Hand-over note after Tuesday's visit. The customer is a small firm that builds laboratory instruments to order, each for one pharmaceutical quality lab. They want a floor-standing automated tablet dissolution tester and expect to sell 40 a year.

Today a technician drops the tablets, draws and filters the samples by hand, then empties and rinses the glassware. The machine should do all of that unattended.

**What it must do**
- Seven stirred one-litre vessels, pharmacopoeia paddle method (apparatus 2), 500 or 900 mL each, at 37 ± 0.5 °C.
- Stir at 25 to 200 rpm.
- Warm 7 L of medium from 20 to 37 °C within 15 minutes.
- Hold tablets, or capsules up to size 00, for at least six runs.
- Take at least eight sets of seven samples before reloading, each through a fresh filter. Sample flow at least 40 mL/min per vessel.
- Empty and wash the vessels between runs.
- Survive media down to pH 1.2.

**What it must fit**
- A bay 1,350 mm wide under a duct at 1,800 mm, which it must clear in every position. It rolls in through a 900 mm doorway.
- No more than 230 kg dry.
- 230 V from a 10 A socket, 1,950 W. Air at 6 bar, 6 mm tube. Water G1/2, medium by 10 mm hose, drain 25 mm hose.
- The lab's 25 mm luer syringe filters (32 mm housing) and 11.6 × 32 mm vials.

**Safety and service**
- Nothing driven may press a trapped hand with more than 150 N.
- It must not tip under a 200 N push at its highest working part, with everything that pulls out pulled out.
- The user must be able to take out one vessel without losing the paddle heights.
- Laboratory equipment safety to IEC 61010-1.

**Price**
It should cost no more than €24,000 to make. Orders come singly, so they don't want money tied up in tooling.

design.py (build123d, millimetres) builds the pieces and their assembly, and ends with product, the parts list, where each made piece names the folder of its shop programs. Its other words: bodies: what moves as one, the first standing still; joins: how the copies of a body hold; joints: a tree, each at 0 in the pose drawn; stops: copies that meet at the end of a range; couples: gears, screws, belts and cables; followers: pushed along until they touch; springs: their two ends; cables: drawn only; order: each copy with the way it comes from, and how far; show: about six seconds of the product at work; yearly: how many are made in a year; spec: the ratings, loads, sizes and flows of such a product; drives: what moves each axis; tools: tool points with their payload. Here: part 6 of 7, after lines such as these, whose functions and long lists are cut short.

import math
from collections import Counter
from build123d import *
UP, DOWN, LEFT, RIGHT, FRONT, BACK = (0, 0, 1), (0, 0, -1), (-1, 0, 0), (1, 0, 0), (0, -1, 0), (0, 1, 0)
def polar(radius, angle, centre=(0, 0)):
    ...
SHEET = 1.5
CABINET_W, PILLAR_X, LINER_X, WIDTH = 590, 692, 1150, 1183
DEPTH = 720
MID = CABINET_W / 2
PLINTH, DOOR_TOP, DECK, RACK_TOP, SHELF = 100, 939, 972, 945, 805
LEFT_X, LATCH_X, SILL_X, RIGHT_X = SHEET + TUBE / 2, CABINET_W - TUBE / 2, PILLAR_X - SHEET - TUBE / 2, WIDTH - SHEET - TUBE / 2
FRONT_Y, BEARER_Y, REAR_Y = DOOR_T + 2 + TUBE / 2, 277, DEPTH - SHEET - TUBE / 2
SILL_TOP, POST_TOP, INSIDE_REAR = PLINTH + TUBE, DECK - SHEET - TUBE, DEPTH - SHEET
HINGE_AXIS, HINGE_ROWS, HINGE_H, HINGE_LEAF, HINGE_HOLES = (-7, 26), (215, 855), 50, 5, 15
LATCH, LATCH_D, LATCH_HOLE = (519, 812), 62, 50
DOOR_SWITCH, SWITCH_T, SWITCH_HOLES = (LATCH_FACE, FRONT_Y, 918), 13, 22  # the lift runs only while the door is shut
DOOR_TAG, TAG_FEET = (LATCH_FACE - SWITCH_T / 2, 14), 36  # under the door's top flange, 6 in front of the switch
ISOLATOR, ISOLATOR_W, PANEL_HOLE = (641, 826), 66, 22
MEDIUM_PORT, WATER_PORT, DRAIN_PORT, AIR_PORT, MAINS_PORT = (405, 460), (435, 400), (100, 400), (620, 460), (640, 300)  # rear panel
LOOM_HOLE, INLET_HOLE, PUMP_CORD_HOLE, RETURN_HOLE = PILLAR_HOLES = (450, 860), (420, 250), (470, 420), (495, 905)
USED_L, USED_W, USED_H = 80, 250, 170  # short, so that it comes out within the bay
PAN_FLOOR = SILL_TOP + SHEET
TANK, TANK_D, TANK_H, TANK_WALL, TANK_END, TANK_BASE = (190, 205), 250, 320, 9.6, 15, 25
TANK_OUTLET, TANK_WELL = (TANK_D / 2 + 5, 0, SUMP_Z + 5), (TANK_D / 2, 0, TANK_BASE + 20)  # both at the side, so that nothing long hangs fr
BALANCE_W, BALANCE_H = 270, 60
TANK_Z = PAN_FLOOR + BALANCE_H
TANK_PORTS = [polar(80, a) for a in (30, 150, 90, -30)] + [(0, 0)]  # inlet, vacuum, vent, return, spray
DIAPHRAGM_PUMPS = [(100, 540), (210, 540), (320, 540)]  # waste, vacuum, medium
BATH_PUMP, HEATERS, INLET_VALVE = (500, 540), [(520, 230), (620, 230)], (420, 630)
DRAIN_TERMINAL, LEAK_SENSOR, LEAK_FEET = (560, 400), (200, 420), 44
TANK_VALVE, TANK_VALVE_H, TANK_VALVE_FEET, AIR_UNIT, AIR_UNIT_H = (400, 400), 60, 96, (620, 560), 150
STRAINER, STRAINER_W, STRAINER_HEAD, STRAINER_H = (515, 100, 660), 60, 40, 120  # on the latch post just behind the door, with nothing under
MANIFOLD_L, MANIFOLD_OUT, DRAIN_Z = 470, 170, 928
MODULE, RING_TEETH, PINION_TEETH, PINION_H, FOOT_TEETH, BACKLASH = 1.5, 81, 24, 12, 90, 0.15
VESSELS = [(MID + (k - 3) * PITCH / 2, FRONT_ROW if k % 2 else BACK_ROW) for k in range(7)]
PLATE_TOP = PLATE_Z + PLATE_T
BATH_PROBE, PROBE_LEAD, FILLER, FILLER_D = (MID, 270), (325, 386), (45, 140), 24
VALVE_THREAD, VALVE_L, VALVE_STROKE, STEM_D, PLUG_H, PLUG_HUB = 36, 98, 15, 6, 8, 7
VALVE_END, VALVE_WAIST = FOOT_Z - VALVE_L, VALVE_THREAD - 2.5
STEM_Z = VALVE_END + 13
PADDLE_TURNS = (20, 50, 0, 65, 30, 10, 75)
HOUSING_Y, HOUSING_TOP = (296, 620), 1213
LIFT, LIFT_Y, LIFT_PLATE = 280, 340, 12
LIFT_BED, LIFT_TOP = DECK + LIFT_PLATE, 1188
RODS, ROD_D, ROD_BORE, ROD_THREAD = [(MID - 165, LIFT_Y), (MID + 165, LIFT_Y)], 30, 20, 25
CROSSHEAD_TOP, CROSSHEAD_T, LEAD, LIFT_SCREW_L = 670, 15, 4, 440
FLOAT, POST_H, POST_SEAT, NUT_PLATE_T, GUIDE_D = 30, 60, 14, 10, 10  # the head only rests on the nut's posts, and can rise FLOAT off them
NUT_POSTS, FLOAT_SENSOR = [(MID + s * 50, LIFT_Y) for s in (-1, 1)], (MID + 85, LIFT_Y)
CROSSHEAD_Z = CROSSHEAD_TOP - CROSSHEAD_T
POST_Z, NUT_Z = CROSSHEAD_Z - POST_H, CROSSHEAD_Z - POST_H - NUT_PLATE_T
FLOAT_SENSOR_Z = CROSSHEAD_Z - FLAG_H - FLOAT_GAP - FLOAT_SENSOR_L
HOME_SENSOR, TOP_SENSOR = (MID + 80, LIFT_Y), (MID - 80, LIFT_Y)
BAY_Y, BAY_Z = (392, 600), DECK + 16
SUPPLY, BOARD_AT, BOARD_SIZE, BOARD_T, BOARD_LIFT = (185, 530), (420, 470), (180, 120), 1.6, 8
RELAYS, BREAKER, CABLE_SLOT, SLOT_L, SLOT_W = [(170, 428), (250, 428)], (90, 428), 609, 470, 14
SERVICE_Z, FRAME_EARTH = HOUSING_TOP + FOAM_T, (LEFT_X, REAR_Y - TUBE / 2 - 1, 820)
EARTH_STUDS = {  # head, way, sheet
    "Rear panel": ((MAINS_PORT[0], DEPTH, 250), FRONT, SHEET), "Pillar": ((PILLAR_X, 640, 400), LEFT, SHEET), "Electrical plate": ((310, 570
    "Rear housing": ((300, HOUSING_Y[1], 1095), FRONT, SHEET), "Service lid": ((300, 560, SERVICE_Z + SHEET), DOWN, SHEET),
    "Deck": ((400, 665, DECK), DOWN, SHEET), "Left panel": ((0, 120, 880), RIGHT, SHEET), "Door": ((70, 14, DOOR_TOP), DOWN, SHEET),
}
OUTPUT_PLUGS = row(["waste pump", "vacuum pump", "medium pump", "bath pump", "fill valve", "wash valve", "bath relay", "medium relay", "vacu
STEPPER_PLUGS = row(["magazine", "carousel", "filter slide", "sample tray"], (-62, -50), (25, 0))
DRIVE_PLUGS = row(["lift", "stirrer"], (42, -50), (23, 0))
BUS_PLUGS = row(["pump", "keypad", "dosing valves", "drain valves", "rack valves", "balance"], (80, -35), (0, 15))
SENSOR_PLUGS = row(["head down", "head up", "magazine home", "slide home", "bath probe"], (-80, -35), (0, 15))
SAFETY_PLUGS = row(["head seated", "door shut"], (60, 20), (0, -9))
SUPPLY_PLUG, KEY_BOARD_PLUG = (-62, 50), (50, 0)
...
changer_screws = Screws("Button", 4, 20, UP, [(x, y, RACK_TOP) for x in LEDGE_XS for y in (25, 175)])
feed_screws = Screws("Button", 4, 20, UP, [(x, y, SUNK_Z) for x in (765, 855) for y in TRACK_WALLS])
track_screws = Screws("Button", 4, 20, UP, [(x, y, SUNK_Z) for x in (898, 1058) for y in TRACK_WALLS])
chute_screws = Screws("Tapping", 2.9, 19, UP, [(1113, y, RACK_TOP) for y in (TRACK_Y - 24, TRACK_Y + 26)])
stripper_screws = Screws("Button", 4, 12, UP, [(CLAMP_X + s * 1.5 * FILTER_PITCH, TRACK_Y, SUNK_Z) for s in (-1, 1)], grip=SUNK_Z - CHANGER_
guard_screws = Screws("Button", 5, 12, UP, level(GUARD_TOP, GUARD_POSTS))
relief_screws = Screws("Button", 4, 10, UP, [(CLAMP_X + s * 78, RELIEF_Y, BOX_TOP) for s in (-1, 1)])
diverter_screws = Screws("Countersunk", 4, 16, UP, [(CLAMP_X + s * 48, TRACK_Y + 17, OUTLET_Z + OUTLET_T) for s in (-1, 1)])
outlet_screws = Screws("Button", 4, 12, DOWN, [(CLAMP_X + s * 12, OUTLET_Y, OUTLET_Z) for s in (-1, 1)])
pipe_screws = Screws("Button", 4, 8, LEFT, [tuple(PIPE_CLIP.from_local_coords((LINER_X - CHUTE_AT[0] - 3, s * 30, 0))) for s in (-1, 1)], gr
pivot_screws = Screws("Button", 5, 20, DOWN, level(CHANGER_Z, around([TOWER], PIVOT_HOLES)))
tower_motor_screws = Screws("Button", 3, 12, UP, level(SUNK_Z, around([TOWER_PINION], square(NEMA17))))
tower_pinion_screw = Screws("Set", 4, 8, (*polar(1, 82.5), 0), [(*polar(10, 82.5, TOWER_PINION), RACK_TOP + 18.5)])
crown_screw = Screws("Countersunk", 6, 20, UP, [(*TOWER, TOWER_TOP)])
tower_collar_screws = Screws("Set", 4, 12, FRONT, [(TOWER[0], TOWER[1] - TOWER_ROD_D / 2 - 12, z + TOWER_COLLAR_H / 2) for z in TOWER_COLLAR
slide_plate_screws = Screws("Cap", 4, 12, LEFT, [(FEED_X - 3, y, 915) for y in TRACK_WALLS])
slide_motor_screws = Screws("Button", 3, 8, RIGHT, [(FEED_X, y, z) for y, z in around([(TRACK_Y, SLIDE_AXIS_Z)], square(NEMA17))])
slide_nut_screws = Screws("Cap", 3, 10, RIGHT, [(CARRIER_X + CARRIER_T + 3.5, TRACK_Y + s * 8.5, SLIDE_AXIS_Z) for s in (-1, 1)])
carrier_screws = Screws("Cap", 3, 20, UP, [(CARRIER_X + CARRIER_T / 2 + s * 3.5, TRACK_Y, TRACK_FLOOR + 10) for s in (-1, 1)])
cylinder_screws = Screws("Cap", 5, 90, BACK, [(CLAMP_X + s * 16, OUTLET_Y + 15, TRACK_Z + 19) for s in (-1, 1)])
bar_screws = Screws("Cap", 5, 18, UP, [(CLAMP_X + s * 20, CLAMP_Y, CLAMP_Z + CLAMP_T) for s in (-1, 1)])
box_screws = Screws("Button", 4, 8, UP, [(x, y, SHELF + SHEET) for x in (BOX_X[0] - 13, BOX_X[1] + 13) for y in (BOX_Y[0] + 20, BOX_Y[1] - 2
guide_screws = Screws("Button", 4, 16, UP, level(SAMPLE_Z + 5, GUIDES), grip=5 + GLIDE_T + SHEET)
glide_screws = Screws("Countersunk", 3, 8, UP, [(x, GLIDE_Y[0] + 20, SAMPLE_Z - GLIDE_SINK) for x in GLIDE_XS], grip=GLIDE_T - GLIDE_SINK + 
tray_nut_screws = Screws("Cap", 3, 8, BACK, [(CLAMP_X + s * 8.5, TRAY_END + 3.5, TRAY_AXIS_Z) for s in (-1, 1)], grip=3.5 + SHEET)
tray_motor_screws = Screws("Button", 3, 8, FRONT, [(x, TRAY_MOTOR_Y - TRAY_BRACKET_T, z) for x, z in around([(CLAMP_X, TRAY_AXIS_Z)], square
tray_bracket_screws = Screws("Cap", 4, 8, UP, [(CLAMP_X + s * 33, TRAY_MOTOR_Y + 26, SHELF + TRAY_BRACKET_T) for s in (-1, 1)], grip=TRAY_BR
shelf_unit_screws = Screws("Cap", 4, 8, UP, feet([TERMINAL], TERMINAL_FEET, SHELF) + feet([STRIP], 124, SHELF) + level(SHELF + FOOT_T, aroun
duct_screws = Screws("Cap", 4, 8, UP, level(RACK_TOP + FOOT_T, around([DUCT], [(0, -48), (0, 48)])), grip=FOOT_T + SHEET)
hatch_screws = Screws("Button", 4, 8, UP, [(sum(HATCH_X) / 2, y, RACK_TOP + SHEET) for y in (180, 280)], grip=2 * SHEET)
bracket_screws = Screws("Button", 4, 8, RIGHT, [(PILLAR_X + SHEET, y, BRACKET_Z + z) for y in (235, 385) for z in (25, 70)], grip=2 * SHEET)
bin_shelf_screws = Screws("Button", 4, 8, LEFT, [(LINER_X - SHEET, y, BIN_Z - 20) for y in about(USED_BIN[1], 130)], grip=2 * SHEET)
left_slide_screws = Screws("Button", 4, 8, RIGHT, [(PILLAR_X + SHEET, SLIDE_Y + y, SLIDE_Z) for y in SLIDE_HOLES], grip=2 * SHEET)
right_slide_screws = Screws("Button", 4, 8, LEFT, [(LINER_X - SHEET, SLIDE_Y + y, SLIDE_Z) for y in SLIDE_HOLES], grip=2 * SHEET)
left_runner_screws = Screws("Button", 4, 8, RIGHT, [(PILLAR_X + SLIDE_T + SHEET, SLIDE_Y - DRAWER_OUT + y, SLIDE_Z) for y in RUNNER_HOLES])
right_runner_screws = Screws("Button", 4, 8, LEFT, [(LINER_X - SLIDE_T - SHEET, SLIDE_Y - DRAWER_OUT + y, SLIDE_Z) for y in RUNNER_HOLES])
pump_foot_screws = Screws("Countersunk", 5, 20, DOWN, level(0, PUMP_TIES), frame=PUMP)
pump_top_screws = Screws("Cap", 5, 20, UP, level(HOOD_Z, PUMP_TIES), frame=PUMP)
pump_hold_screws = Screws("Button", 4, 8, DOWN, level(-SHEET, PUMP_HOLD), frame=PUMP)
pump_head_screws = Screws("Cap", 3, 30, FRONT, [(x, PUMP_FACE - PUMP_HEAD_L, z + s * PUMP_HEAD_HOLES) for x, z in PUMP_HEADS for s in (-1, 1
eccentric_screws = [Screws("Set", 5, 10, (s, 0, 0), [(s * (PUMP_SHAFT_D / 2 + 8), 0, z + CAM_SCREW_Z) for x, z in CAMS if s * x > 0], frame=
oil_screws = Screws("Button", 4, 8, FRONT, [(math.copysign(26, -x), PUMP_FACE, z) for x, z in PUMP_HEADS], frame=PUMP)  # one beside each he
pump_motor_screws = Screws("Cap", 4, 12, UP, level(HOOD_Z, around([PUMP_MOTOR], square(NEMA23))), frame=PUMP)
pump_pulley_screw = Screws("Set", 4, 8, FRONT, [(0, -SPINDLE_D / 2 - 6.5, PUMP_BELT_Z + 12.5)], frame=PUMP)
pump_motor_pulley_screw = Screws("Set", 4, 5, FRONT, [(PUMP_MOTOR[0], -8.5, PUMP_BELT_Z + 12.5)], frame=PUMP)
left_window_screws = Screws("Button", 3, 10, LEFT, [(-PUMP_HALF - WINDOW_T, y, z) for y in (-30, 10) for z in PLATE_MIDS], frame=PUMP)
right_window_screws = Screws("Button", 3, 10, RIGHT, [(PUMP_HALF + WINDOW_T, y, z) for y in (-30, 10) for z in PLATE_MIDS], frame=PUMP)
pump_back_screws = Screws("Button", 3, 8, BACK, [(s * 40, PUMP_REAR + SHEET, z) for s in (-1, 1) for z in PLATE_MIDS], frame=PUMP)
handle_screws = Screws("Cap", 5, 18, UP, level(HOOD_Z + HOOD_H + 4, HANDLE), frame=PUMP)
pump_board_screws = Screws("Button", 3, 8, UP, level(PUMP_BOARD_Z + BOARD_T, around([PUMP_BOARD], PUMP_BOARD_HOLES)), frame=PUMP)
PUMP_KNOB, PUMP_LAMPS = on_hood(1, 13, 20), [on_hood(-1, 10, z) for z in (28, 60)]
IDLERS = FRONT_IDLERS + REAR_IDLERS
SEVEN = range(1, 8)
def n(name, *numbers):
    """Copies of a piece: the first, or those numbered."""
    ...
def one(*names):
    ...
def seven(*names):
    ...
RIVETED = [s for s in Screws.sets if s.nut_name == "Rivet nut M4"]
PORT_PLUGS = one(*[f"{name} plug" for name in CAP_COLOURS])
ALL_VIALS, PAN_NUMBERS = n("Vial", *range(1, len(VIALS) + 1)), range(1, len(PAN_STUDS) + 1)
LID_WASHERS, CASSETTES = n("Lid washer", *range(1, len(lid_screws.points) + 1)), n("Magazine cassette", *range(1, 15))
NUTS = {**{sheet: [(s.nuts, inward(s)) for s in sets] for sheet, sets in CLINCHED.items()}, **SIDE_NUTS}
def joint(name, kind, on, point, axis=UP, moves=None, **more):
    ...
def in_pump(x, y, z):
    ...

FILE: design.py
joints = [
    joint("lift", "slide", "cabinet", (MID, LIFT_Y, NUT_Z), moves="carriage", range=[0, LIFT]),
    joint("head float", "slide", "carriage", (MID, LIFT_Y, CROSSHEAD_Z), moves="head", range=[0, FLOAT]),
    joint("lift screw", "hinge", "cabinet", (MID, LIFT_Y, LIFT_BED)),
    *[joint(f"stirrer {k}", "hinge", "head", (*VESSELS[k - 1], BELT_Z)) for k in SEVEN],
    joint("stirrer rotor", "hinge", "head", (*STIR_MOTOR, BELT_Z)),
    *[joint(f"idler {k + 1}", "hinge", "head", (*centre, BELT_Z)) for k, centre in enumerate(IDLERS)],
    *[joint(f"magazine {k}", "hinge", "head", (*VESSELS[k - 1], BED)) for k in SEVEN],
    joint("magazine rotor", "hinge", "head", (*PINIONS[1], BED)),
    *[joint(f"idler gear {k + 1}", "hinge", "head", (*centre, BED)) for k, centre in enumerate(PINIONS[0::2])],
    *[joint(f"valve {k}", "slide", "cabinet", (*VESSELS[k - 1], STEM_Z), range=[0, VALVE_STROKE]) for k in SEVEN],
    joint("carousel", "hinge", "cabinet", (*TOWER, RACK_TOP), lifts_off=True),
    joint("carousel rotor", "hinge", "cabinet", (*TOWER_PINION, RACK_TOP)),
    joint("filter slide", "slide", "cabinet", (PUSH_X, TRACK_Y, TRACK_FLOOR), RIGHT, "pusher", range=[0, SLIDE_STROKE]),
    joint("slide screw", "hinge", "cabinet", (FEED_X, TRACK_Y, SLIDE_AXIS_Z), RIGHT),
    joint("filter clamp", "slide", "cabinet", (CLAMP_X, CLAMP_Y, CLAMP_Z), DOWN, "clamp", range=[0, CLAMP_STROKE]),
    *[joint(f"nozzle {k + 1}", "slide", "clamp", (x, TRACK_Y, CLAMP_Z), range=[0, NOZZLE_FLOAT]) for k, x in enumerate(FILTER_X)],
    joint("filter outlet", "slide", "cabinet", (CLAMP_X, OUTLET_Y, OUTLET_Z), moves="outlet", range=[0, OUTLET_STROKE]),
    joint("drawer", "slide", "cabinet", (PILLAR_X, SLIDE_Y, SLIDE_Z), BACK, range=[0, DRAWER_OUT]),
    joint("pump", "hinge", "drawer", in_pump(0, 0, PUMP_H), moves="pump shaft"),
    *[joint(f"cam ring {k + 1}", "hinge", "pump shaft", in_pump(x, 0, z)) for k, (x, z) in enumerate(CAMS)],
    joint("pump rotor", "hinge", "drawer", in_pump(*PUMP_MOTOR, PUMP_H)),
    *[joint(f"tappet {k + 1}", "slide", "drawer", in_pump(0, TAPPET_Y, z), FRONT, range=[-THROW, THROW]) for k, (x, z) in enumerate(PUMP_HEADS)],
    *[joint(f"piston {k + 1}", "slide", "drawer", in_pump(x, PUMP_FACE, z), FRONT, range=[-THROW, THROW]) for k, (x, z) in enumerate(PUMP_HEADS)],
    joint("sample tray", "slide", "cabinet", (CLAMP_X, TRACK_Y, SAMPLE_Z), FRONT, range=[0, SAMPLE_TRAVEL]),
    joint("tray screw", "hinge", "cabinet", (CLAMP_X, TRAY_MOTOR_Y, TRAY_AXIS_Z), FRONT),
    joint("door", "hinge", "cabinet", (*HINGE_AXIS, HINGE_ROWS[0]), DOWN, range=[0, 110], after={"latch": 90}, lifts_off=True),
    joint("latch", "hinge", "door", (LATCH[0], 0, LATCH[1]), BACK, range=[0, 90], holds_by=one("Latch body", "Latch grip")),
    joint("isolator", "hinge", "cabinet", (ISOLATOR[0], 0, ISOLATOR[1]), BACK, range=[0, 90], holds_by=one("Isolator plate", "Isolator knob")),
]


def belted(follows, drive, wheels, belt, **more):
    return {"follows": follows, "drive": drive, "between": wheels, "belt": belt, **more}


def geared(follows, drive, ratio, wheels):
    return {"follows": follows, "drive": drive, "ratio": -ratio, "between": wheels}


RING_RATIO = RING_TEETH / PINION_TEETH
couples = [
    {"follows": "lift screw", "drive": "lift", "ratio": -360 / LEAD, "between": one("Lift screw", "Lift nut"), "unit": True},
    {"follows": "slide screw", "drive": "filter slide", "ratio": -180, "between": one("Slide screw", "Slide nut"), "unit": True},
    {"follows": "tray screw", "drive": "sample tray", "ratio": -180, "between": one("Tray screw", "Tray nut"), "unit": True},
    *[belted(f"stirrer {k}", "stirrer 1", n("Large pulley", k, 1), "Stirrer belt-1") for k in range(2, 8)],
    belted("stirrer rotor", "stirrer 1", one("Small pulley", "Large pulley"), "Stirrer belt-1"),
    *[belted(f"idler {k}", "stirrer 1", n("Idler outer", k) + one("Large pulley"), "Stirrer belt-1", crossed=True) for k in (1, 2, 3, 4)],
    geared("magazine rotor", "magazine 4", RING_RATIO, ["Pinion-1", "Magazine-4"]),
    *[geared(f"magazine {k}", "magazine rotor", 1 / RING_RATIO, [f"Magazine-{k}", "Pinion-1"]) for k in (3, 5)],
    *[geared(f"idler gear {g}", f"magazine {k}", RING_RATIO, [f"Idler gear-{g}", f"Magazine-{k}"]) for g, k in ((1, 3), (2, 5))],
    *[geared(f"magazine {k}", f"idler gear {g}", 1 / RING_RATIO, [f"Magazine-{k}", f"Idler gear-{g}"]) for k, g in ((1, 1), (2, 1), (6, 2), (7, 2))],
    geared("carousel rotor", "carousel", FOOT_TEETH / PINION_TEETH, ["Pinion-2", "Tower foot-1"]),
    belted("pump rotor", "pump", ["Small pulley-2", "Large pulley-8"], "Pump belt-1"),
]

drives = [
    {"joint": "lift", "by": one("Lift motor", "Lift motor shaft"), "rated": 900, "peak": 1300, "speed": 14, "brake": True},  # 2.1 N m at the screw, upward only: the head comes down by its weight, and the brake holds it without power
    {"joint": "stirrer 1", "by": one("Stirrer motor", "Stirrer motor shaft"), "rated": 1.0, "peak": 2.0, "speed": 1500, "brake": False},  # all seven, 250 rpm
    {"joint": "magazine 4", "by": one("Magazine motor", "Magazine motor shaft"), "rated": 0.9, "peak": 1.2, "speed": 40, "brake": False},
    *[{"joint": f"valve {k}", "by": n("Valve cylinder", k) + n("Valve rod", k), "rated": 90, "peak": 110, "speed": 15, "brake": False} for k in SEVEN],  # at 6 bar
    {"joint": "carousel", "by": one("Tower motor", "Tower motor shaft"), "rated": 1.0, "peak": 1.4, "speed": 60, "brake": False},
    {"joint": "filter slide", "by": one("Slide motor", "Slide screw"), "rated": 60, "peak": 150, "speed": 40, "brake": False},
    {"joint": "filter clamp", "by": one("Clamp cylinder", "Clamp rods"), "rated": 225, "peak": 260, "speed": 12, "brake": False},
    {"joint": "filter outlet", "by": one("Outlet cylinder", "Outlet rods"), "rated": 75, "peak": 90, "speed": 10, "brake": False},
    {"joint": "sample tray", "by": one("Tray motor", "Tray screw"), "rated": 60, "peak": 150, "speed": 40, "brake": False},
    {"joint": "pump", "by": one("Pump motor", "Pump motor shaft"), "rated": 1.6, "peak": 2.3, "speed": 1200, "brake": False},  # 0.25 mL a turn and channel: 50 mL/min
]


# ---------------------------------------------------------------- order of assembly
def put(copies, way=UP, travel=60):
    return {"put": copies, "from": list(way), "travel": travel}


def steer(copies, *moves):
    return {"put": copies, "path": [list(move) for move in moves]}


def fit(*sets):
    return [put(s.copies, s.way, s.length + 5) for s in sets]


def stretch(copies):  # rubber rings are stretched, and grommets and edge trim folded into place
    return {"put": copies, "in_place": "opened"}


def lay(belt):  # an endless belt is laid over its wheels
    return {"put": [belt], "in_place": "wound"}


def group(name, *steps):
    return {"group": name, "steps": list(steps)}


def nutted(sheet):
    """A sheet with its clinch nuts pressed in."""
    return [put([sheet]), *[put(nuts, way, 8) for nuts, way in NUTS[sheet]]]


def earthed(sheet):
    k, way = list(EARTH_STUDS).index(sheet) + 1, EARTH_STUDS[sheet][1]
    return [put(n("Earth stud", k), [-v for v in way], 15), put(n("Earth lug", k), way, 15), put(n("Earth nut", k), way, 15)]


def pick(screw_set, *numbers):
    return put([screw_set.copies[k] for k in numbers], screw_set.way, screw_set.length + 5)


def spindle_unit(k):
    return group(
        f"spindle {k}", put(n("Spindle hub", k)), put(n("Bearing outer", k) + n("Bearing inner", k), DOWN), put(n("Bearing sleeve", k)),
        put(n("Bearing outer", k + 7) + n("Bearing inner", k + 7)), put(n("Spindle", k), DOWN, 110), put(n("Wave washer", k)), put(n("Large pulley", k)), pick(pulley_screws, k - 1),
    )


def lid_unit(k):
    return group(f"lid {k}", put(n("Vessel lid", k)), put(n("Lid seal", k)), stretch(n("Lid ring", k)), put(n("Fill nozzle", k) + n("Spray nozzle", k), DOWN), put(n("Tube barb", 6 + 2 * k, 7 + 2 * k), BACK, 15))


def valve_unit(k):
    return group(f"valve body {k}", put(n("Valve body", k)), put(n("Stem seal", k), DOWN), stretch(n("Neck ring", k)), stretch(n("Valve gasket", k)))


def units(name, numbers=SEVEN):
    return [f"@{name} {k}" for k in numbers]


order = [
    put(one("Front rail")), put(one("Left sill", "Pillar sill", "Right sill")), put(one("Rear rail"), BACK), put(n("Pan bearer", 1, 2, 3)), put(n("Castor plate", 1, 2, 3, 4), DOWN, 20),
    put(one("Hinge post", "Latch post", "Corner post", "Rear post", "Rack front post", "Rack rear post")),
    put(one("Left top rail", "Right top rail")), put(n("Cross rail", 1, 2) + one("Bearer")), put(n("Castor", 1, 2, 3, 4), DOWN, 20), *[put(s.nuts, s.way, 15) for s in RIVETED],
    put(n("Earth lug", len(EARTH_STUDS) + 1), FRONT, 15), *fit(earth_screw),
    group("drip pan", put(one("Drip pan")), put(n("Pan stud", *PAN_NUMBERS), DOWN, 15)), steer(["@drip pan"], (0, 0, 10), (-700, 0, 0)), put(pan_screws.copies, UP, 45),
    put(one("Balance", "Bath pump", "Inlet valve", "Air valve terminal", "Leak sensor", "Tank valve", "Air unit") + n("Diaphragm pump", 1, 2, 3) + n("Heater", 1, 2)), steer(n("Pan nut", *PAN_NUMBERS), (0, 0, 350), (-700, 0, 0)),
    put(one("Waste manifold"), DOWN), *fit(manifold_screws), put(one("Strainer", "Door switch"), LEFT), *fit(strainer_screws, door_switch_screws),
    group("deck", put(one("Deck")), *earthed("Deck")), put(["@deck"]), stretch(one("Edge trim")),
    group(
        "lift", put(one("Lift base")), put(n("Lift bush", 1, 2)), put(one("Lift bearing outer", "Lift bearing inner")), put(one("Lift screw"), DOWN), put(one("Lift coupling")), put(one("Coupling pin"), LEFT, 30),
        put(one("Lantern")), put(one("Lift motor", "Lift motor shaft")), *fit(lift_motor_screws, coupling_screw), put(n("Lift sensor", 2)), put(n("Lift sensor nut", 2)), put(n("Lift column", 1, 2, 3, 4)), *fit(column_foot_screws),
        put(one("Lift top")), *fit(column_top_screws), put(n("Lift bush", 3, 4)), put(one("Lift sensor")), put(one("Lift sensor nut")),
    ),
    put(["@lift"], UP, 460), *fit(lift_base_screws),
    group("electrical plate", *nutted("Electrical plate-1"), *earthed("Electrical plate"), put(n("Board standoff", *range(1, 7)), DOWN, 15), put(one("Controller board", "Power supply", "Breaker") + n("Heater relay", 1, 2)), *fit(board_screws, bay_unit_screws)),
    put(["@electrical plate"]), *fit(bay_screws),
    *[group(f"housing side {k}", *nutted(f"Housing side-{k}")) for k in (1, 2)],

    group("housing", *nutted("Rear housing-1"), *earthed("Rear housing"), put(one("Small grommet", "Sensor grommet"), UP, 15), stretch(n("Rod wiper", 1, 2)), put(["@housing side 1"], LEFT), put(["@housing side 2"], RIGHT), *fit(side_top_screws, side_front_screws, side_rear_screws)),
    put(["@housing"], UP, 280), *fit(housing_front_screws, housing_foot_screws),
    group("service lid", put(one("Service lid")), *earthed("Service lid")), put(one("Service gasket")), put(["@service lid"]), *fit(service_screws),
    group("bath", put(one("Bath floor")), put(n("Bath wall", 1, 2)), put(n("Bath end", 1, 2), UP, 230)), put(["@bath"], UP, 260),
    put(n("Bath port", 1, 2), UP, 240), *[steer(n("Lock nut", k), (0, 0, -80), (0, -300, 0)) for k in (4, 5)],
    *[valve_unit(k) for k in SEVEN], put(units("valve body"), UP, 330), put(seven("Valve nut"), DOWN, 100), put(seven("Hose barb"), BACK, 12),
    *[group(f"cylinder {k}", put(n("Valve cylinder", k) + n("Valve rod", k)), put(n("Valve stem", k))) for k in SEVEN], put(units("cylinder"), DOWN, 130),
    *[group(f"plug {k}", put(n("Valve plug", k)), stretch(n("Plug ring", k))) for k in SEVEN], put(units("plug"), UP, 240),
    put(n("Bath post", 1, 2, 3, 4), UP, 240), *fit(post_front_screws), *[steer([copy], (0, 0, -60), (side * 150, 0, 0)) for copy, side in zip(post_rear_screws.copies, (-1, 1))],
    put(one("Vessel plate")), *fit(plate_screws), put(one("Valance"), FRONT), *fit(valance_screws), put(one("Bath probe", "Filler bung"), UP, 130),
    put(seven("Vessel ring")), put(seven("Vessel"), UP, 240), put(n("Vessel clip", *range(1, 10)) + n("Head stop", 1, 2)), *fit(clip_screws),
    put(n("Lift rod", 1, 2), UP, 590), put(n("Lift buffer", 1, 2), DOWN, 60),
    group("crosshead", put(one("Crosshead")), put(one("Sensor flag"), DOWN, 20)), put(["@crosshead"], DOWN, 140), put(n("Rod nut", 1, 2), DOWN, 20),
    group("carriage", put(one("Nut plate")), put(n("Nut post", 1, 2)), put(one("Lift nut"), DOWN), *fit(lift_nut_screws), put(one("Float sensor")), put(n("Lift sensor nut", 3), UP, 70), put(n("Float spring", 1, 2), UP, 70)),
    put(["@carriage"], DOWN, 120), put(n("Shoulder screw", 1, 2), DOWN, 120),
    group("tank", put(one("Tank floor")), put(one("Tank shell")), put(n("Hose barb", 8) + one("Tank probe"), RIGHT, 110), put(one("Tank gasket"))), steer(["@tank"], (0, 0, 5), (0, -400, 0)),
    group("tank lid", put(one("Tank lid")), put(n("Tank coupling", 1, 2, 3, 4) + one("Tank spray"))), steer(["@tank lid"], (0, 0, 35), (0, -400, 0)),
    group("pillar", *nutted("Pillar-1"), *earthed("Pillar"), put(one("Isolator plate", "Isolator knob"), FRONT), put(one("Isolator switch"), BACK)),
    put(["@pillar"], UP, 900), *fit(pillar_foot_screws), put(pillar_post_screws.copies, LEFT, 45),

    *[spindle_unit(k) for k in SEVEN], *[lid_unit(k) for k in SEVEN],
    *[group(f"paddle {k}", put(n("Paddle shaft", k)), put(n("Paddle", k), DOWN, 25), put(n("Intake screw", k), (*polar(1, turn - 90), 0), 10)) for k, turn in zip(SEVEN, PADDLE_TURNS)],
    group("magazine drive", put(one("Stepper bridge")), put(one("Magazine motor", "Magazine motor shaft")), *fit(ring_motor_screws), put(one("Pinion"), DOWN), *fit(ring_pinion_screw), put(one("Home sensor")), put(one("Home sensor nut"))),
    group(
        "stirrer drive", put(one("Motor plate")), put(one("Stirrer motor", "Stirrer motor shaft")), *fit(stir_motor_screws), put(one("Small pulley"), DOWN), *fit(motor_pulley_screw),
        put(n("Idler spacer", 3, 4), DOWN), put(n("Idler inner", 3, 4) + n("Idler outer", 3, 4), DOWN), *fit(rear_idler_screws),
    ),
    group(
        "head", put(one("Head plate")), put(seven("Magazine")), put(units("spindle")), *fit(hub_screws), put(CASSETTES, UP, 110), put(units("lid"), DOWN), put(LID_WASHERS, DOWN, 15), *fit(lid_screws),
        put(seven("Stirrer shaft"), DOWN, 140), put(seven("Shaft collar")), *fit(collar_screws), stretch(seven("Shaft ring")), put(units("paddle"), DOWN, 20),
        put(n("Idler gear", 1, 2), UP, 100), put(n("Gear bush", 1, 2), UP, 100), *fit(gear_screws),
        put(n("Bridge standoff", 1, 2) + n("Motor standoff", 1, 2, 3, 4) + n("Idler standoff", 1, 2) + n("Cover standoff", 1, 2) + one("Dosing manifold"), UP, 110), *fit(doser_screws),
        put(["@magazine drive"], UP, 100), *fit(bridge_screws), put(["@stirrer drive"]), *fit(motor_plate_screws),
        put(n("Idler spacer", 1, 2)), put(n("Idler inner", 1, 2) + n("Idler outer", 1, 2)), *fit(front_idler_screws), lay("Stirrer belt-1"),
    ),
    put(["@head"], UP, 220), put(n("Rod nut", 3, 4)),
    group("keypad board", put(one("Keypad board")), put(one("Display"), FRONT, 20)),
    group("console", put(one("Console")), put(one("Keypad film"), FRONT, 20), put(one("Key mat"), BACK, 20), put(["@keypad board"], BACK, 20), *fit(key_board_screws)),
    *[group(f"union {k}", put(n("Sampling union", k)), put(n("Union seal", k), DOWN), put([PORT_PLUGS[k - 1]]), put(n("Tube barb", k), UNION_WAY, 15)) for k in SEVEN],
    group(
        "cover", put(one("Head cover")), put(one("Fascia") + ["@console"], FRONT), *fit(fascia_screws, console_screws), put(one("Motor cap")), *fit(cap_screws),
        put(one("Probe socket", "Vent gland")), put(n("Lock nut", 1, 2), DOWN), put(one("Side plug"), RIGHT), put(n("Lock nut", 3), LEFT, 15), put(seven("Tablet inlet"), UP, 90),
        put(seven("Tablet inlet nut"), DOWN, 90), put(seven("Tube grommet", "Union grommet"), UP, 15),
    ),
    put(["@cover"], UP, 140), put(n("Cover knob", 1, 2)), *fit(cover_screws), put(units("union"), UP, 30),

    group("liner", *nutted("Rack liner-1")), put(["@liner"], LEFT), *fit(liner_screws), put(one("Rack wall"), RIGHT), *fit(wall_screws),
    steer(one("Rack floor"), (0, 0, 5), (0, -720, 0)), *fit(rack_floor_screws),
    put(one("Slide rail", "Slide runner"), RIGHT), put(n("Slide rail", 2) + n("Slide runner", 2), LEFT), *fit(left_slide_screws, right_slide_screws),
    put(one("Bin bracket"), RIGHT), *fit(bracket_screws), put(one("Bin"), FRONT, 420), put(one("Bin shelf"), LEFT), *fit(bin_shelf_screws),
    group("shelf", *nutted("Shelf-1"), put(one("Line filter")), put(n("Lock nut", 9), DOWN), stretch(n("Large grommet", 5))), put(["@shelf"], UP, 160), *[steer([copy], (20, 0, 0), (0, 0, -30), (0, -750, 0)) for copy in shelf_left_screws.copies], *fit(shelf_right_screws),
    group("union strip", put(one("Union strip")), put(seven("Return check valve"), BACK, 20)),
    put(["@union strip"] + one("Vacuum controller", "Junction box", "Hatch") + n("Air valve terminal", 2), UP, 200), *fit(shelf_unit_screws, duct_screws, hatch_screws), put(one("Hatch lid")),
    put(n("Glide strip", 1, 2)), *fit(glide_screws),
    put(one("Ledge"), RIGHT, 30), put(n("Ledge", 2), LEFT, 20), *fit(left_ledge_screws, right_ledge_screws),
    group("slide drive", put(one("Slide plate")), put(one("Slide motor", "Slide screw"), LEFT, 130), *fit(slide_motor_screws), put(n("Home sensor", 2), LEFT), put(n("Home sensor nut", 2), LEFT)),
    group("carrier", put(one("Nut carrier")), put(one("Slide nut"), RIGHT), *fit(slide_nut_screws)),
    group("feed", put(one("Feed block")), put(one("Pusher")), put(["@carrier"], DOWN), *fit(carrier_screws), put(["@slide drive"], LEFT, 130), *fit(slide_plate_screws)),
    group(
        "outlet", put(one("Diverter")), put(seven("Socket ring")), put(seven("Outlet socket")), put(one("Outlet bar")), *fit(diverter_screws), put(one("Outlet cylinder", "Outlet rods")), *fit(outlet_screws),
    ),
    group("track", put(one("Filter track")), put(one("Clamp cylinder", "Clamp rods"), BACK), put(["@outlet"], DOWN, 80), *fit(cylinder_screws), *[put([copy]) for copy in seven("Filter")]),
    group("stripper", *nutted("Stripper-1")),
    group(
        "changer", put(one("Changer plate")), put(one("Drop bush")), put(one("Tower pivot", "Plate grip") + n("Guard standoff", 1, 2)), *fit(pivot_screws), put(["@stripper"], DOWN), *fit(stripper_screws),
        put(one("Tower sensor"), DOWN), put(one("Tower sensor nut"), DOWN), put(["@feed"], DOWN), put(["@track"], DOWN), put(one("Filter chute"), DOWN), *fit(feed_screws, track_screws, chute_screws),
        put(one("Tower motor", "Tower motor shaft"), DOWN), *fit(tower_motor_screws), put(n("Pinion", 2)), *fit(tower_pinion_screw), put(one("Clamp bar")), *fit(bar_screws), put(seven("Nozzle sleeve", "Luer nozzle")),
    ),
    steer(["@changer"], (0, 0, 25), (0, -260, 0)), *fit(changer_screws),
    group("sample tray", *nutted("Sample tray-1"), put(n("Rack pin", 1, 2) + n("Tray foot", 1, 2), DOWN, 15), put(one("Tray nut"), BACK, 20), *fit(tray_nut_screws), put(one("Sample rack")), put(ALL_VIALS)),
    group("tray drive", put(one("Tray bracket")), put(one("Tray motor", "Tray screw"), BACK, 220), *fit(tray_motor_screws), put(n("Home sensor", 3), BACK), put(n("Home sensor nut", 3), BACK)),
    put(["@tray drive"], UP, 160), *fit(tray_bracket_screws), put(["@sample tray"], FRONT, 560), put(n("Tray guide", 1, 2, 3, 4)), *fit(guide_screws),
    group("valve box", put(one("Valve box")), put(n("Box side", 1, 2), DOWN), put(n("Air coupling", 1, 2)), put(n("Lock nut", 7, 8), DOWN), put(one("Relief manifold"), DOWN), *fit(relief_screws)), put(["@valve box"]), *fit(box_screws),
    group("waste pipe", put(one("Chute pipe")), put(one("Pipe clip"), CHUTE_WAY, 180)), put(["@waste pipe"], CHUTE_WAY, 120), *[steer([copy], (-70, 0, 0), (0, -750, 0)) for copy in pipe_screws.copies],
    group("guard", put(one("Clamp guard")), put(one("Guard rear"), BACK), put(one("Guard side"), LEFT), put(n("Guard side", 2), RIGHT)), put(["@guard"], UP, 80), *fit(guard_screws),
    group(
        "carousel", put(one("Tower rod")), put(one("Tower collar"), DOWN, 300), put(n("Tower collar", 2), UP, 80), *fit(tower_collar_screws), put(one("Tower crown")), *fit(crown_screw),
        put(n("Tower tube", *range(1, 7)), DOWN, 600), put(one("Tower foot"), DOWN),
    ),
    put(["@carousel"], UP, 80), put(one("Tall filter stack", "Short filter stack"), UP, 620),

    *[group(f"pump head {k}", put(n("Pump head", k)), put(n("Piston seal", k), BACK), put(n("Seal gland", k), BACK), put(n("Inlet check valve", k), LEFT), put(n("Outlet check valve", k), RIGHT)) for k in SEVEN],
    *[group(f"piston {k}", put(n("Piston shoe", k)), put(n("Piston", k), FRONT)) for k in SEVEN],
    *[group(f"cam {k}", put(n("Eccentric", k)), put(n("Cam bearing inner", k) + n("Cam bearing outer", k), DOWN)) for k in SEVEN],
    group("camshaft", put(one("Pump shaft")), *[step for k in reversed(SEVEN) for step in (put([f"@cam {k}"], UP, 440), pick(eccentric_screws[(k - 1) % 2], (k - 1) // 2))], put(n("Bearing inner", 16) + n("Bearing outer", 16))),
    group("pump top", put(one("Pump top")), put(one("Pump motor", "Pump motor shaft"), DOWN), *fit(pump_motor_screws), put(n("Handle standoff", 1, 2) + n("Pump board standoff", 1, 2, 3, 4))),
    group("pump back", put(one("Pump back")), put(n("Gland", 2), BACK), put(n("Lock nut", 10), FRONT)),
    group("hood", put(one("Pump hood")), put(one("Pump display"), BACK, 20), put(one("Pump knob"), PUMP_KNOB.z_dir, 20), put(one("Knob nut"), -PUMP_KNOB.z_dir, 20), put(n("Pump lamp", 1, 2), -PUMP_LAMPS[0].z_dir, 15)),
    group(
        "pump", put(one("Pump base")), put(n("Bearing inner", 15) + n("Bearing outer", 15)), put(one("Pump column") + n("Pump pillar", 1, 2)), *fit(pump_foot_screws),
        put(n("Tappet pin", *range(1, 15)), BACK), put(units("pump head"), FRONT), *fit(pump_head_screws, oil_screws), put(seven("Piston spring"), BACK), put(units("piston"), BACK, 80), put(seven("Tappet"), BACK),
        steer(["@camshaft"], (0, 0, 10), (0, 80, 0)), put(one("Pump wave washer")),
        put(["@pump top"], UP, 120), *fit(pump_top_screws), put(n("Large pulley", 8) + n("Small pulley", 2)), *fit(pump_pulley_screw, pump_motor_pulley_screw), lay("Pump belt-1"),
        put(["@pump back"], BACK), *fit(pump_back_screws), put(one("Pump window"), RIGHT), put(n("Pump window", 2), LEFT), *fit(left_window_screws, right_window_screws),
        put(one("Pump board")), *fit(pump_board_screws), put(["@hood"], UP, 90), put(one("Handle")), *fit(handle_screws),
    ),
    group("drawer", put(one("Pump tray")), put(one("Drawer front"), FRONT), put(["@pump"], UP, 100), *fit(pump_hold_screws)),
    put(["@drawer"], FRONT, 350), *[steer([copy], (15 * s.way[0], 0, 0), (0, 0, 80), (0, -350, 0)) for s in (left_runner_screws, right_runner_screws) for copy in s.copies],

    stretch(n("Large grommet", 1, 2, 3, 4)), group("left panel", put(one("Left panel")), *earthed("Left panel")),
    group(
        "rear panel", *nutted("Rear panel-1"), *earthed("Rear panel"), put(one("Mains inlet", "Water inlet", "Medium inlet", "Drain outlet", "Gland"), BACK), *fit(inlet_screws),
        put(one("Inlet nut", "Drain nut") + n("Lock nut", 6, 11), FRONT),
    ),
    put(["@rear panel"], BACK), *fit(rear_panel_screws), put(one("Used bin"), RIGHT, USED_L + 30), put(["@left panel"], LEFT), *fit(left_panel_screws),
    group("door", *nutted("Door-1"), *earthed("Door"), put(n("Tag stud", 1, 2), UP, 15), put(one("Door tag"), DOWN), put(n("Tag nut", 1, 2), DOWN, 15), put(one("Latch body", "Latch grip"), FRONT, 80), put(one("Latch nut"), BACK, 70), put(one("Latch cam"), BACK), *fit(cam_screw)),
    steer(["@door"], (-20, 0, 0), (0, -80, 0)), put(n("Post leaf", 1, 2) + n("Door leaf", 1, 2), LEFT), *fit(hinge_post_screws, hinge_door_screws),
]


# ---------------------------------------------------------------- cables and tubes
# 230 V, 5.4 A, as the controller never runs both heaters at once: mains inlet > isolator > breaker > power supply, and > a relay > each heater (3.5 A).
#   The isolator is the stop: it cuts every motor, and the air unit's dump valve then shuts the air off and exhausts the nine cylinders.
#   Earth, unswitched: inlet > rear panel > pillar, and > deck > electrical plate > breaker > the heaters; plate > rear housing > service lid; deck > frame > left panel > door.
# 24 V, 14.6 A: power supply > controller board, which makes 5 V, 0.5 A for logic and keypad. Every lead has a fuse on the board. From its plugs:
#   DRIVE_PLUGS, 24 V, 3 A and 6 A peak, fused 5 A slow, run or command lines and a count line: lift motor and stirrer motor, each with its own driver;
#   STEPPER_PLUGS, 1.2 A from four current-limited drivers on the board: magazine, carousel, filter slide and sample tray;
#   OUTPUT_PLUGS, 24 V switched, 1.3 A at most, fused 2 A: four liquid pumps, two inlet valves, two heater relays, vacuum controller;
#   BUS_PLUGS, supply and serial bus, fused 2 A: pump board (pump motor, display, knob, lamps), keypad, dosing manifold (and the vessel probe's socket), balance and two air terminals,
#     which work the cylinders and the dump valve and read the reed switches, the leak sensor, the tower sensor and the tray's home;
#     the bus runs on from the cabinet's terminal to the tank valve (and the tank probe), and from the rack's to the relief manifold and the diverter;
#   SENSOR_PLUGS, fused 0.5 A: the two lift sensors, magazine home, slide home and bath probe;
#   SAFETY_PLUGS, fused 0.5 A, two channels each: the float sensor (head seated) and the door switch (door shut).
# The lift moves only while the door is shut, and downward only while the crosshead sits on its posts. Channels A decide on the relay that gives its motor 24 V;
#   channels B on the motor's "run up" and "run down" inputs, either of which stops it when its core opens. The processor reads the switches through dividers of its own, and can't override them.
# The head goes down only while two keys are held, and the stirrers turn only while it is down.
# The medium circles from the tank through its heater and back until the tank probe reads 37 C (7 L in 11 minutes); only then does the tank valve send it to the vessels.
WIRE, MAINS, EARTH_WIRE, SAMPLE_TUBE, HOSE, AIR = "black rubber", "grey rubber", "#9ab52e plastic", "#e6e4da plastic", "white plastic", "#3a78c8 plastic"
PLUGS = {**STEPPER_PLUGS, **OUTPUT_PLUGS, **DRIVE_PLUGS, **SENSOR_PLUGS, **SAFETY_PLUGS, **BUS_PLUGS}
BOARD_TOP, UNDER_DECK, UNDER_COVER = BAY_Z + BOARD_LIFT + BOARD_T, DECK - 70, HEAD_TOP - 14
PORT_TOP, ROD_FOOT, RELIEF_FOOT = PAN_FLOOR + 85, CROSSHEAD_Z - 30, BOX_TOP - SHEET - RELIEF_H


def cable(d, finish, *way, bend=4):
    """way: corners, rounded to bend diameters. A body's name starts a length fixed to that body; between two bodies it hangs free."""
    lengths, through = [], []
    for item in way if isinstance(way[0], str) else ("cabinet", *way):
        if isinstance(item, str):
            lengths.append((item, []))
        else:
            lengths[-1][1].append(Vector(item))
    for body, corners in lengths:
        runs = [b - a for a, b in zip(corners, corners[1:])]
        points = [(corners[0], runs[0])]
        for k, (corner, before, after) in enumerate(zip(corners[1:], runs, runs[1:])):
            room = min(before.length / (2 if k else 1), after.length / (2 if k < len(runs) - 2 else 1))
            cut = min(bend * d * math.tan(math.radians(before.get_angle(after) / 2)), room)
            points += [(corner - before.normalized() * cut, before), (corner + after.normalized() * cut, after)]
        points.append((corners[-1], runs[-1]))
        through += [[body, [round(v, 1) for v in point], [round(v, 3) for v in run.normalized()]] for k, (point, run) in enumerate(points) if not k or (point - points[k - 1][0]).length > 1]
    return {"d": d, "finish": finish, "through": through}


def plug(name):
    """Up from a plug of the controller board."""
    x, y = around([BOARD_AT], [PLUGS[name]])[0]
    return [(x, y, BOARD_TOP), (x, y, BOARD_TOP + 50)]


def earth(sheet):
    """Onto the lug of a sheet's earth stud."""
    head, way, thickness = EARTH_STUDS[sheet]
    return [Plane(head, z_dir=way).from_local_coords(point) for point in ((20, 0, thickness + 25), (5, 0, thickness + 1.8))]


def lane(name):
    return 330 + 7 * list(PLUGS).index(name)


def below(name, z=UNDER_DECK):
    """From a plug through the deck's slot, down to z."""
    return [*plug(name), (lane(name), CABLE_SLOT, BOARD_TOP + 50), (lane(name), CABLE_SLOT, z)]


def up_rod(rod, offset, z):
    """A service loop under the crosshead, then up a lift rod to z."""
    x, y = around([rod], [offset])[0]
    return [(x, y + 110, UNDER_DECK), (x, y + 110, UNDER_DECK - 60), "head", (x, y, ROD_FOOT), (x, y, z)]


def head_wire(name, d, angle, z, *way):
    x, y = polar(5.5, angle, RODS[0])
    return cable(d, WIRE, *below(name), (x, y + 190, UNDER_DECK), *up_rod(RODS[0], polar(5.5, angle), z), *way)


def head_tube(d, finish, offset, z, start, end):
    x, y = around([RODS[1]], [offset])[0]
    return cable(d, finish, *start, (x, y + 190, start[-1][2]), (x, y + 190, UNDER_DECK), *up_rod(RODS[1], offset, z), *end)


def into_rack(hole, offset):
    """Through a hole of the pillar."""
    y, z = around([hole], [offset])[0]
    return [(PILLAR_X - 45, y, z), (PILLAR_X + 120, y, z)]


def rack_wire(name, d, offset, *way):
    return cable(d, WIRE, *below(name, LOOM_HOLE[1] + offset[1]), (PILLAR_X - 45, CABLE_SLOT - 50, LOOM_HOLE[1] + offset[1]), *into_rack(LOOM_HOLE, offset), *way)


def pump_lead(name, x, y):
    return cable(4, WIRE, *below(name, 330), (x, y + 125, 260), (x, y + 125, PAN_FLOOR + 38), (x, y + 80, PAN_FLOOR + 38))


def port(centre, side, z):
    """Over a port of a liquid pump: the inlet is on the left."""
    return centre[0] + side * 16, centre[1] - 35, z


def on_valve(column, line, z):
    """From a port on top of the tank valve up to z; the columns are medium, wash water and bath water."""
    x, y = around([TANK_VALVE], [(25 * column, 15 * line)])[0]
    return [(x, y, PAN_FLOOR + TANK_VALVE_H), (x, y, z)]


def on_strainer(side):
    """Into an inlet at the back of the strainer."""
    return [(STRAINER[0] + side * 15, STRAINER[1] + STRAINER_W / 2 + y, STRAINER_PORT_Z) for y in (70, 15)]


def on_terminal(x, z):
    """From a port on top of the rack's air terminal up to z."""
    return [(TERMINAL[0] + x, TERMINAL[1], SHELF + 55), (TERMINAL[0] + x, TERMINAL[1], z)]


def to_terminal(x):
    """Along the shelf into the front of the rack's air terminal."""
    return [(TERMINAL[0] + x, TERMINAL[1] - 50, SHELF + 14), (TERMINAL[0] + x, TERMINAL[1] - 20, SHELF + 14)]


def pump_plug(name):
    """Down onto a plug of the pump board."""
    x, y = around([PUMP_BOARD], [PUMP_PLUGS[name]])[0]
    return [in_pump(x, y, PUMP_BOARD_Z + 40), in_pump(x, y, PUMP_BOARD_Z + BOARD_T)]


def drape(size):
    """A loop that hangs over the left end of the drawer's front."""
    middle = Vector(PILLAR_X + 33, -DRAWER_OUT, DRAWER_TOP + 17)
    return [middle + Vector(point) * size for point in ((110, 14, -6), (87, -10, -18), (50, -22, -39), (10, -24, -47), (-19, -18, -37), (-26, -8, -15), (-23, 14, -3))]

def sample_lines(k):
    """A closed loop: shaft, union, pump head, relief valve, nozzle, filter, diverter, union strip, check valve, and back into the vessel through its fill line.
    It circles until it is fresh; the diverter then doses 1.5 mL into the vial, and nothing else leaves the vessel."""
    (vx, vy), (hx, hy, hz) = VESSELS[k], in_pump(PUMP_HEADS[k][0], PUMP_FACE - PORT_DEPTH, PUMP_HEADS[k][1])
    ring, between, spread = polar(7.8, 360 * k / 7), polar(8.3, 360 * (k + 0.5) / 7), polar(11, 360 * k / 7)
    hole_y, hole_z = around([INLET_HOLE], [spread])[0]
    left, right, low, riser = PILLAR_X + 36 - 2 * k, LINER_X - 52 - 2 * k, DRAWER_TOP + 32 - 4 * k, around([TUBE_RISER], [spread])[0]
    sag, reach = (435, 400, 385, 360, 305, 225, 208)[k], PUMP_HEAD_D / 2 + 13
    slack = drape((k - 2) / 4) if k > 4 else [(left + 40, hy - 12, low - 10 - 3 * k), (left - 8, hy + 15, low - 8)]
    from_pump = [
        "drawer", (hx - reach, hy, hz), (hx - reach - 25, hy - 4, hz - 6 * (k < 6)), *slack, (left, hy + 90, low), (left, 60, low),
        "cabinet", (PILLAR_X + 50, hole_y - 60, hole_z), (PILLAR_X + 50, hole_y, hole_z), (PILLAR_X - 90, hole_y, hole_z),
    ]
    port = Vector(vx, vy, HEAD_TOP) + UNION_PORT
    to_union = [(vx + SAMPLE_HOLE, RODS[1][1] + ring[1], UNDER_COVER), (vx + SAMPLE_HOLE, vy, UNDER_COVER), port + UNION_WAY * (SAMPLE_HOLE - UNION_PORT.X) * math.sqrt(2), port + UNION_WAY * BARB_L]
    strip_x, lane_y, outlet_z = STRIP[0] + STRIP_PORTS[k][0], DIVERTER_Y[0] - 12 - 3.2 * k, OUTLET_Z - DIVERTER_H / 2
    (back_y, back_z), valve_y, valve_z = around([RETURN_HOLE], [spread])[0], STRIP[1] + STRIP_PORTS[k][1] + 13, SHELF + STRIP_PORTS[k][2]
    return [
        head_tube(4, SAMPLE_TUBE, ring, UNDER_COVER, from_pump, to_union[abs(vx + SAMPLE_HOLE - RODS[1][0]) < 20 :]),
        cable(
            4, SAMPLE_TUBE, "drawer", (hx + reach, hy, hz), (hx + reach + 25, hy, hz - 5), (right - 60, hy - 5, min(sag + 25, hz - 20)), (right, hy + 40, sag), (right, -20, sag + 15),
            "cabinet", (riser[0] - 56, riser[1] - 122, SHELF - 110), (*riser, SHELF - 70), (*riser, RELIEF_FOOT - 60), (FILTER_X[k], BOX_Y[1] + 15, RELIEF_FOOT - 30), (FILTER_X[k], RELIEF_Y, RELIEF_FOOT - 30), (FILTER_X[k], RELIEF_Y, RELIEF_FOOT), bend=15,
        ),
        cable(
            4, SAMPLE_TUBE, "cabinet", (FILTER_X[k], RELIEF_Y - RELIEF_W / 2, GUARD_TOP - 12), (FILTER_X[k], GUARD_Y[1] - 45, GUARD_TOP - 12),
            f"nozzle {k + 1}", (FILTER_X[k], TRACK_Y + 25, GUARD_TOP - 12), (FILTER_X[k], TRACK_Y, GUARD_TOP - 12), (FILTER_X[k], TRACK_Y, CLAMP_Z + CLAMP_T + 11), bend=15,
        ),
        cable(
            3, SAMPLE_TUBE, "outlet", (FILTER_X[k], DIVERTER_Y[0], outlet_z), (FILTER_X[k], lane_y, outlet_z), (SAMPLE_X[0], lane_y, outlet_z),
            "cabinet", (strip_x + 14, STRIP[1], SHELF + 40), (strip_x, STRIP[1], SHELF + 32), (strip_x, STRIP[1], SHELF + 15),
        ),
        cable(
            3, SAMPLE_TUBE, (strip_x, valve_y, valve_z), (strip_x, 150, valve_z), (803 + 4 * k, 250, valve_z), (803 + 4 * k, 420, valve_z), (803 + 4 * k, back_y, back_z), (CABINET_W - 30, back_y, back_z),
            *up_rod(RODS[1], between, BED + 30 + k), (vx, HEAD_DEPTH - 14, BED + 30 + k), (vx, DOSER_Y + 10, BED + 30 + k),
        ),
    ]


def vessel_lines(k):
    """Fill and wash tubes, drain hose, and the two air tubes and the reed lead of the bottom valve."""
    (x, y), valve_x, foot = VESSELS[k], DRAIN_TERMINAL[0] + 19 * (k - 3), VALVE_END - 75
    lane_z = foot - 40 - 5 * k
    return [
        *[cable(4, HOSE, "head", (x + u, y + LID_D / 2 + BARB_L, NOZZLE_PORT_Z), (x + u, RISER_Y, NOZZLE_PORT_Z), (x + u, RISER_Y, BED + 25), (x + u, DOSER_Y - 10, BED + 25), bend=3) for u, v in NOZZLES],
        cable(10, HOSE, (x, y + 24, DRAIN_Z), (x, BEARER_Y - 14, DRAIN_Z)),
        cable(4, AIR, (valve_x, DRAIN_TERMINAL[1] - 8, PAN_FLOOR + 55), (valve_x, DRAIN_TERMINAL[1] - 8, lane_z), (valve_x, y + 45, lane_z), (x, y, lane_z), (x, y, foot)),
        cable(4, AIR, (valve_x, DRAIN_TERMINAL[1], PAN_FLOOR + 55), (valve_x, DRAIN_TERMINAL[1], lane_z + 8), (valve_x, y + 55, lane_z + 8), (x, y + 30, lane_z + 8), (x, y + 30, VALVE_END - 12), (x, y + 11, VALVE_END - 12)),
        cable(2.5, WIRE, (valve_x, DRAIN_TERMINAL[1] + 8, PAN_FLOOR + 55), (valve_x, DRAIN_TERMINAL[1] + 8, lane_z + 3), (valve_x + 4, y + 35, lane_z + 3), (x, y - 13, lane_z + 3), (x, y - 13, foot + 15)),
    ]


WASTE_PUMP, VACUUM_PUMP, MEDIUM_PUMP = DIAPHRAGM_PUMPS
TANK_IN, TANK_VACUUM, TANK_VENT, TANK_RETURN, TANK_SPRAY = level(TANK_Z + TANK_H + 16, around([TANK], TANK_PORTS))
TANK_OUT, TANK_PROBE = [(TANK[0] + x + 16, TANK[1], TANK_Z + z) for x, y, z in (TANK_OUTLET, TANK_WELL)]
OVER_TANK, BATH_TAIL, BREAKER_TOP, RELAY_TOP = TANK_IN[2] + 33, DECK - SHEET - 7, BAY_Z + 70, BAY_Z + 25
HEATER_LOW, HEATER_HIGH, HEATER_BOX, HEATER_Y = PAN_FLOOR + 50, PAN_FLOOR + 250, PAN_FLOOR + 300, HEATERS[0][1] + 47
STRAINER_PORT_Z, FRAME_LUG = STRAINER[2] - STRAINER_HEAD / 2, [(LEFT_X + 30, FRAME_EARTH[1] - 25, FRAME_EARTH[2]), (LEFT_X + 5, FRAME_EARTH[1] - 0.8, FRAME_EARTH[2])]
cables = [
    cable(9, MAINS, (MAINS_PORT[0], DEPTH - 22, MAINS_PORT[1]), (MAINS_PORT[0], DEPTH - 70, MAINS_PORT[1]), (ISOLATOR[0] + 8, DEPTH - 70, ISOLATOR[1] - 14), (ISOLATOR[0] + 8, SHEET + 60, ISOLATOR[1] - 14)),
    cable(9, MAINS, (ISOLATOR[0] - 10, SHEET + 60, ISOLATOR[1] + 10), (ISOLATOR[0] - 10, DEPTH - 70, ISOLATOR[1] + 10), (BREAKER[0] - 12, DEPTH - 70, ISOLATOR[1] + 10), (BREAKER[0] - 12, CABLE_SLOT, UNDER_DECK), (BREAKER[0] - 12, CABLE_SLOT, BREAKER_TOP + 50), (BREAKER[0] - 12, BREAKER[1] + 20, BREAKER_TOP + 50), (BREAKER[0] - 12, BREAKER[1] + 20, BREAKER_TOP)),
    cable(7, MAINS, (BREAKER[0] + 10, BREAKER[1] + 20, BREAKER_TOP), (BREAKER[0] + 10, BREAKER[1] + 20, BREAKER_TOP + 30), (BREAKER[0] + 10, SUPPLY[1], BREAKER_TOP + 30), (BREAKER[0] + 10, SUPPLY[1], BAY_Z + 30)),
    cable(3, EARTH_WIRE, (*BREAKER, BREAKER_TOP), (*BREAKER, BREAKER_TOP + 20), (330, 540, BREAKER_TOP + 20), *earth("Electrical plate")),
    cable(3, EARTH_WIRE, (MAINS_PORT[0] + 10, DEPTH - 22, MAINS_PORT[1] - 5), (MAINS_PORT[0] + 10, DEPTH - 45, MAINS_PORT[1] - 5), *earth("Rear panel")),
    *[cable(3, EARTH_WIRE, *earth(a)[::-1], *earth(b)) for a, b in (("Rear panel", "Pillar"), ("Electrical plate", "Rear housing"), ("Rear housing", "Service lid"))],
    cable(3, EARTH_WIRE, *earth("Rear panel")[::-1], (620, 670, 330), (620, 670, UNDER_DECK), *earth("Deck")),
    cable(3, EARTH_WIRE, *earth("Deck")[::-1], (315, CABLE_SLOT, UNDER_DECK + 20), (315, CABLE_SLOT, BAY_Z + 45), *earth("Electrical plate")),
    cable(3, EARTH_WIRE, *earth("Deck")[::-1], (60, 670, UNDER_DECK), *FRAME_LUG),
    cable(3, EARTH_WIRE, *FRAME_LUG[::-1], (45, 600, 880), *earth("Left panel")),
    cable(3, EARTH_WIRE, "cabinet", *earth("Left panel")[::-1], (50, 90, 870), "door", *earth("Door")),
    cable(7, WIRE, (SUPPLY[0] + 95, SUPPLY[1], BAY_Z + 30), (SUPPLY[0] + 95, SUPPLY[1], BAY_Z + 70), *[(*around([BOARD_AT], [SUPPLY_PLUG])[0], z) for z in (BAY_Z + 70, BOARD_TOP)]),
    *[cable(7, MAINS, (BREAKER[0], y - 20, BREAKER_TOP), (BREAKER[0], y - 20, BREAKER_TOP + 30), (x - 12, y - 12, BREAKER_TOP + 30), (x - 12, y - 12, RELAY_TOP)) for x, y in RELAYS],
    *[cable(7, MAINS, (x - 12, y + 12, RELAY_TOP), (x - 12, y + 12, RELAY_TOP + 35), (x - 12, CABLE_SLOT, RELAY_TOP + 35), (x - 12, CABLE_SLOT, HEATER_BOX + 50), (x / 4 + 410, 400, HEATER_BOX), (u, v + 90, HEATER_BOX), (u, v + 25, HEATER_BOX)) for (x, y), (u, v) in zip(RELAYS, HEATERS)],
    *[cable(3, WIRE, *plug(name), (x + 12, y, BOARD_TOP + 50), (x + 12, y, RELAY_TOP)) for name, (x, y) in zip(("bath relay", "medium relay"), RELAYS)],

    cable(5, WIRE, *plug("lift"), (MID, LIFT_Y + 70, LIFT_TOP - 50), (MID, LIFT_Y + 26, LIFT_TOP - 50)),
    cable(3, WIRE, *plug("head down"), (*HOME_SENSOR, BOARD_TOP + 100), (*HOME_SENSOR, HEAD_Z - 52)),
    cable(3, WIRE, *plug("head up"), (TOP_SENSOR[0], TOP_SENSOR[1] + 50, BOARD_TOP + 50), (*TOP_SENSOR, BOARD_TOP + 50), (*TOP_SENSOR, CROSSHEAD_TOP + LIFT + 52)),
    cable(4, WIRE, *below("head seated"), (FLOAT_SENSOR[0], LIFT_Y + 90, UNDER_DECK), (FLOAT_SENSOR[0], LIFT_Y + 90, UNDER_DECK - 150), "carriage", (FLOAT_SENSOR[0], LIFT_Y + 45, NUT_Z), (FLOAT_SENSOR[0], LIFT_Y + 45, FLOAT_SENSOR_Z - 20), (*FLOAT_SENSOR, FLOAT_SENSOR_Z - 20), (*FLOAT_SENSOR, FLOAT_SENSOR_Z)),
    cable(4, WIRE, *below("door shut", DOOR_SWITCH[2]), (LATCH_X, 530, POST_TOP - 8), (LATCH_X, 130, POST_TOP - 8), (DOOR_TAG[0], 90, DOOR_SWITCH[2]), (DOOR_TAG[0], FRONT_Y + 13, DOOR_SWITCH[2])),
    cable(3, WIRE, *plug("bath probe"), (*PROBE_LEAD, BOARD_TOP + 120), (*PROBE_LEAD, HOUSING_TOP + 12), (PROBE_LEAD[0], BATH_PROBE[1], PLATE_TOP + 3), (BATH_PROBE[0] + 7, BATH_PROBE[1], PLATE_TOP + 2.5)),
    *[pump_lead(name, *centre) for name, centre in zip(OUTPUT_PLUGS, (*DIAPHRAGM_PUMPS, BATH_PUMP))],
    *[cable(3, WIRE, *below(name, 330), (INLET_VALVE[0] + side * 15, INLET_VALVE[1] + 6, 260), (INLET_VALVE[0] + side * 15, INLET_VALVE[1] + 6, PAN_FLOOR + 70)) for name, side in (("fill valve", -1), ("wash valve", 1))],
    cable(4, WIRE, *below("drain valves", 300), (DRAIN_TERMINAL[0] + 40, DRAIN_TERMINAL[1] + 60, PAN_FLOOR + 14), (DRAIN_TERMINAL[0] + 40, DRAIN_TERMINAL[1] + 20, PAN_FLOOR + 14)),
    cable(4, WIRE, *below("balance", 340), (TANK[0] + 60, TANK[1] + 200, 280), (TANK[0] + 60, TANK[1] + 200, PAN_FLOOR + 20), (TANK[0] + 60, TANK[1] + BALANCE_W / 2, PAN_FLOOR + 20)),
    cable(4, WIRE, (DRAIN_TERMINAL[0] - 80, DRAIN_TERMINAL[1], PAN_FLOOR + 20), (TANK_VALVE[0] + 40, TANK_VALVE[1], PAN_FLOOR + 20)),
    cable(3, WIRE, TANK_PROBE, (345, *TANK_PROBE[1:]), (335, TANK_VALVE[1] - 15, PAN_FLOOR + 40), (TANK_VALVE[0] - 40, TANK_VALVE[1] - 15, PAN_FLOOR + 40)),
    cable(3, WIRE, (DRAIN_TERMINAL[0] + 72, DRAIN_TERMINAL[1] + 20, PAN_FLOOR + 14), (DRAIN_TERMINAL[0] + 72, AIR_UNIT[1] - 25, PAN_FLOOR + 14)),

    head_wire("stirrer", 5, 0, UNDER_COVER - 2, (MID, LIFT_Y, UNDER_COVER - 2), (MID, STIR_MOTOR[1] + 22.5, UNDER_COVER)),
    head_wire("keypad", 4, 72, UNDER_COVER - 8, (200, HEAD_DEPTH - 16, UNDER_COVER - 8), (548, HEAD_DEPTH - 16, UNDER_COVER - 8), (548, 100, UNDER_COVER - 8), (KEYPAD[0] + KEY_BOARD_PLUG[0], 50, KEYPAD[1]), (KEYPAD[0] + KEY_BOARD_PLUG[0], KEY_BOARD_Y + BOARD_T, KEYPAD[1])),
    head_wire("magazine", 4, 144, UNDER_COVER + 4, (188, LIFT_Y + 3, UNDER_COVER + 4), (188, PINIONS[1][1], UNDER_COVER + 4), (*PINIONS[1], UNDER_COVER + 4), (*PINIONS[1], BRIDGE_Z + BRIDGE_T + 38)),
    head_wire("magazine home", 3, 216, UNDER_COVER - 4, (183, LIFT_Y - 3, UNDER_COVER - 4), (183, RING_SENSOR[1] - 5, UNDER_COVER - 4), (*RING_SENSOR, UNDER_COVER - 4), (*RING_SENSOR, BED + RING_H + 27)),
    head_wire("dosing valves", 4, 288, BED + 32, (RODS[0][0] + 2, DOSER_Y + 10, BED + 32)),
    cable(3, WIRE, "head", (*HEAD_SOCKET, HEAD_TOP - COVER_T - 7), (*HEAD_SOCKET, UNDER_COVER - 8), (540, HEAD_SOCKET[1], UNDER_COVER - 8), (555, DOSER_Y, BED + 25), (MID + DOSER_L / 2, DOSER_Y, BED + 25), bend=3),

    rack_wire("carousel", 4, (-9, 0), (815, 250, 860), (TOWER_PINION[0], 235, CHANGER_Z - 22), (TOWER_PINION[0], TOWER_PINION[1] + 21, CHANGER_Z - 22)),
    rack_wire("filter slide", 4, (-3, -8), (821, 255, 852), (FEED_X - 20, 200, SLIDE_AXIS_Z), (FEED_X - 20, TRACK_Y + 21, SLIDE_AXIS_Z)),
    rack_wire("slide home", 3, (-3, 8), (808, 260, 868), (PILLAR_X + 6, 230, 912), (PILLAR_X + 6, TRACK_Y, 912), (FEED_X - 23, TRACK_Y, 912)),
    rack_wire("rack valves", 4, (5, -8), (845, 590, SHELF + 14), *to_terminal(-55)),
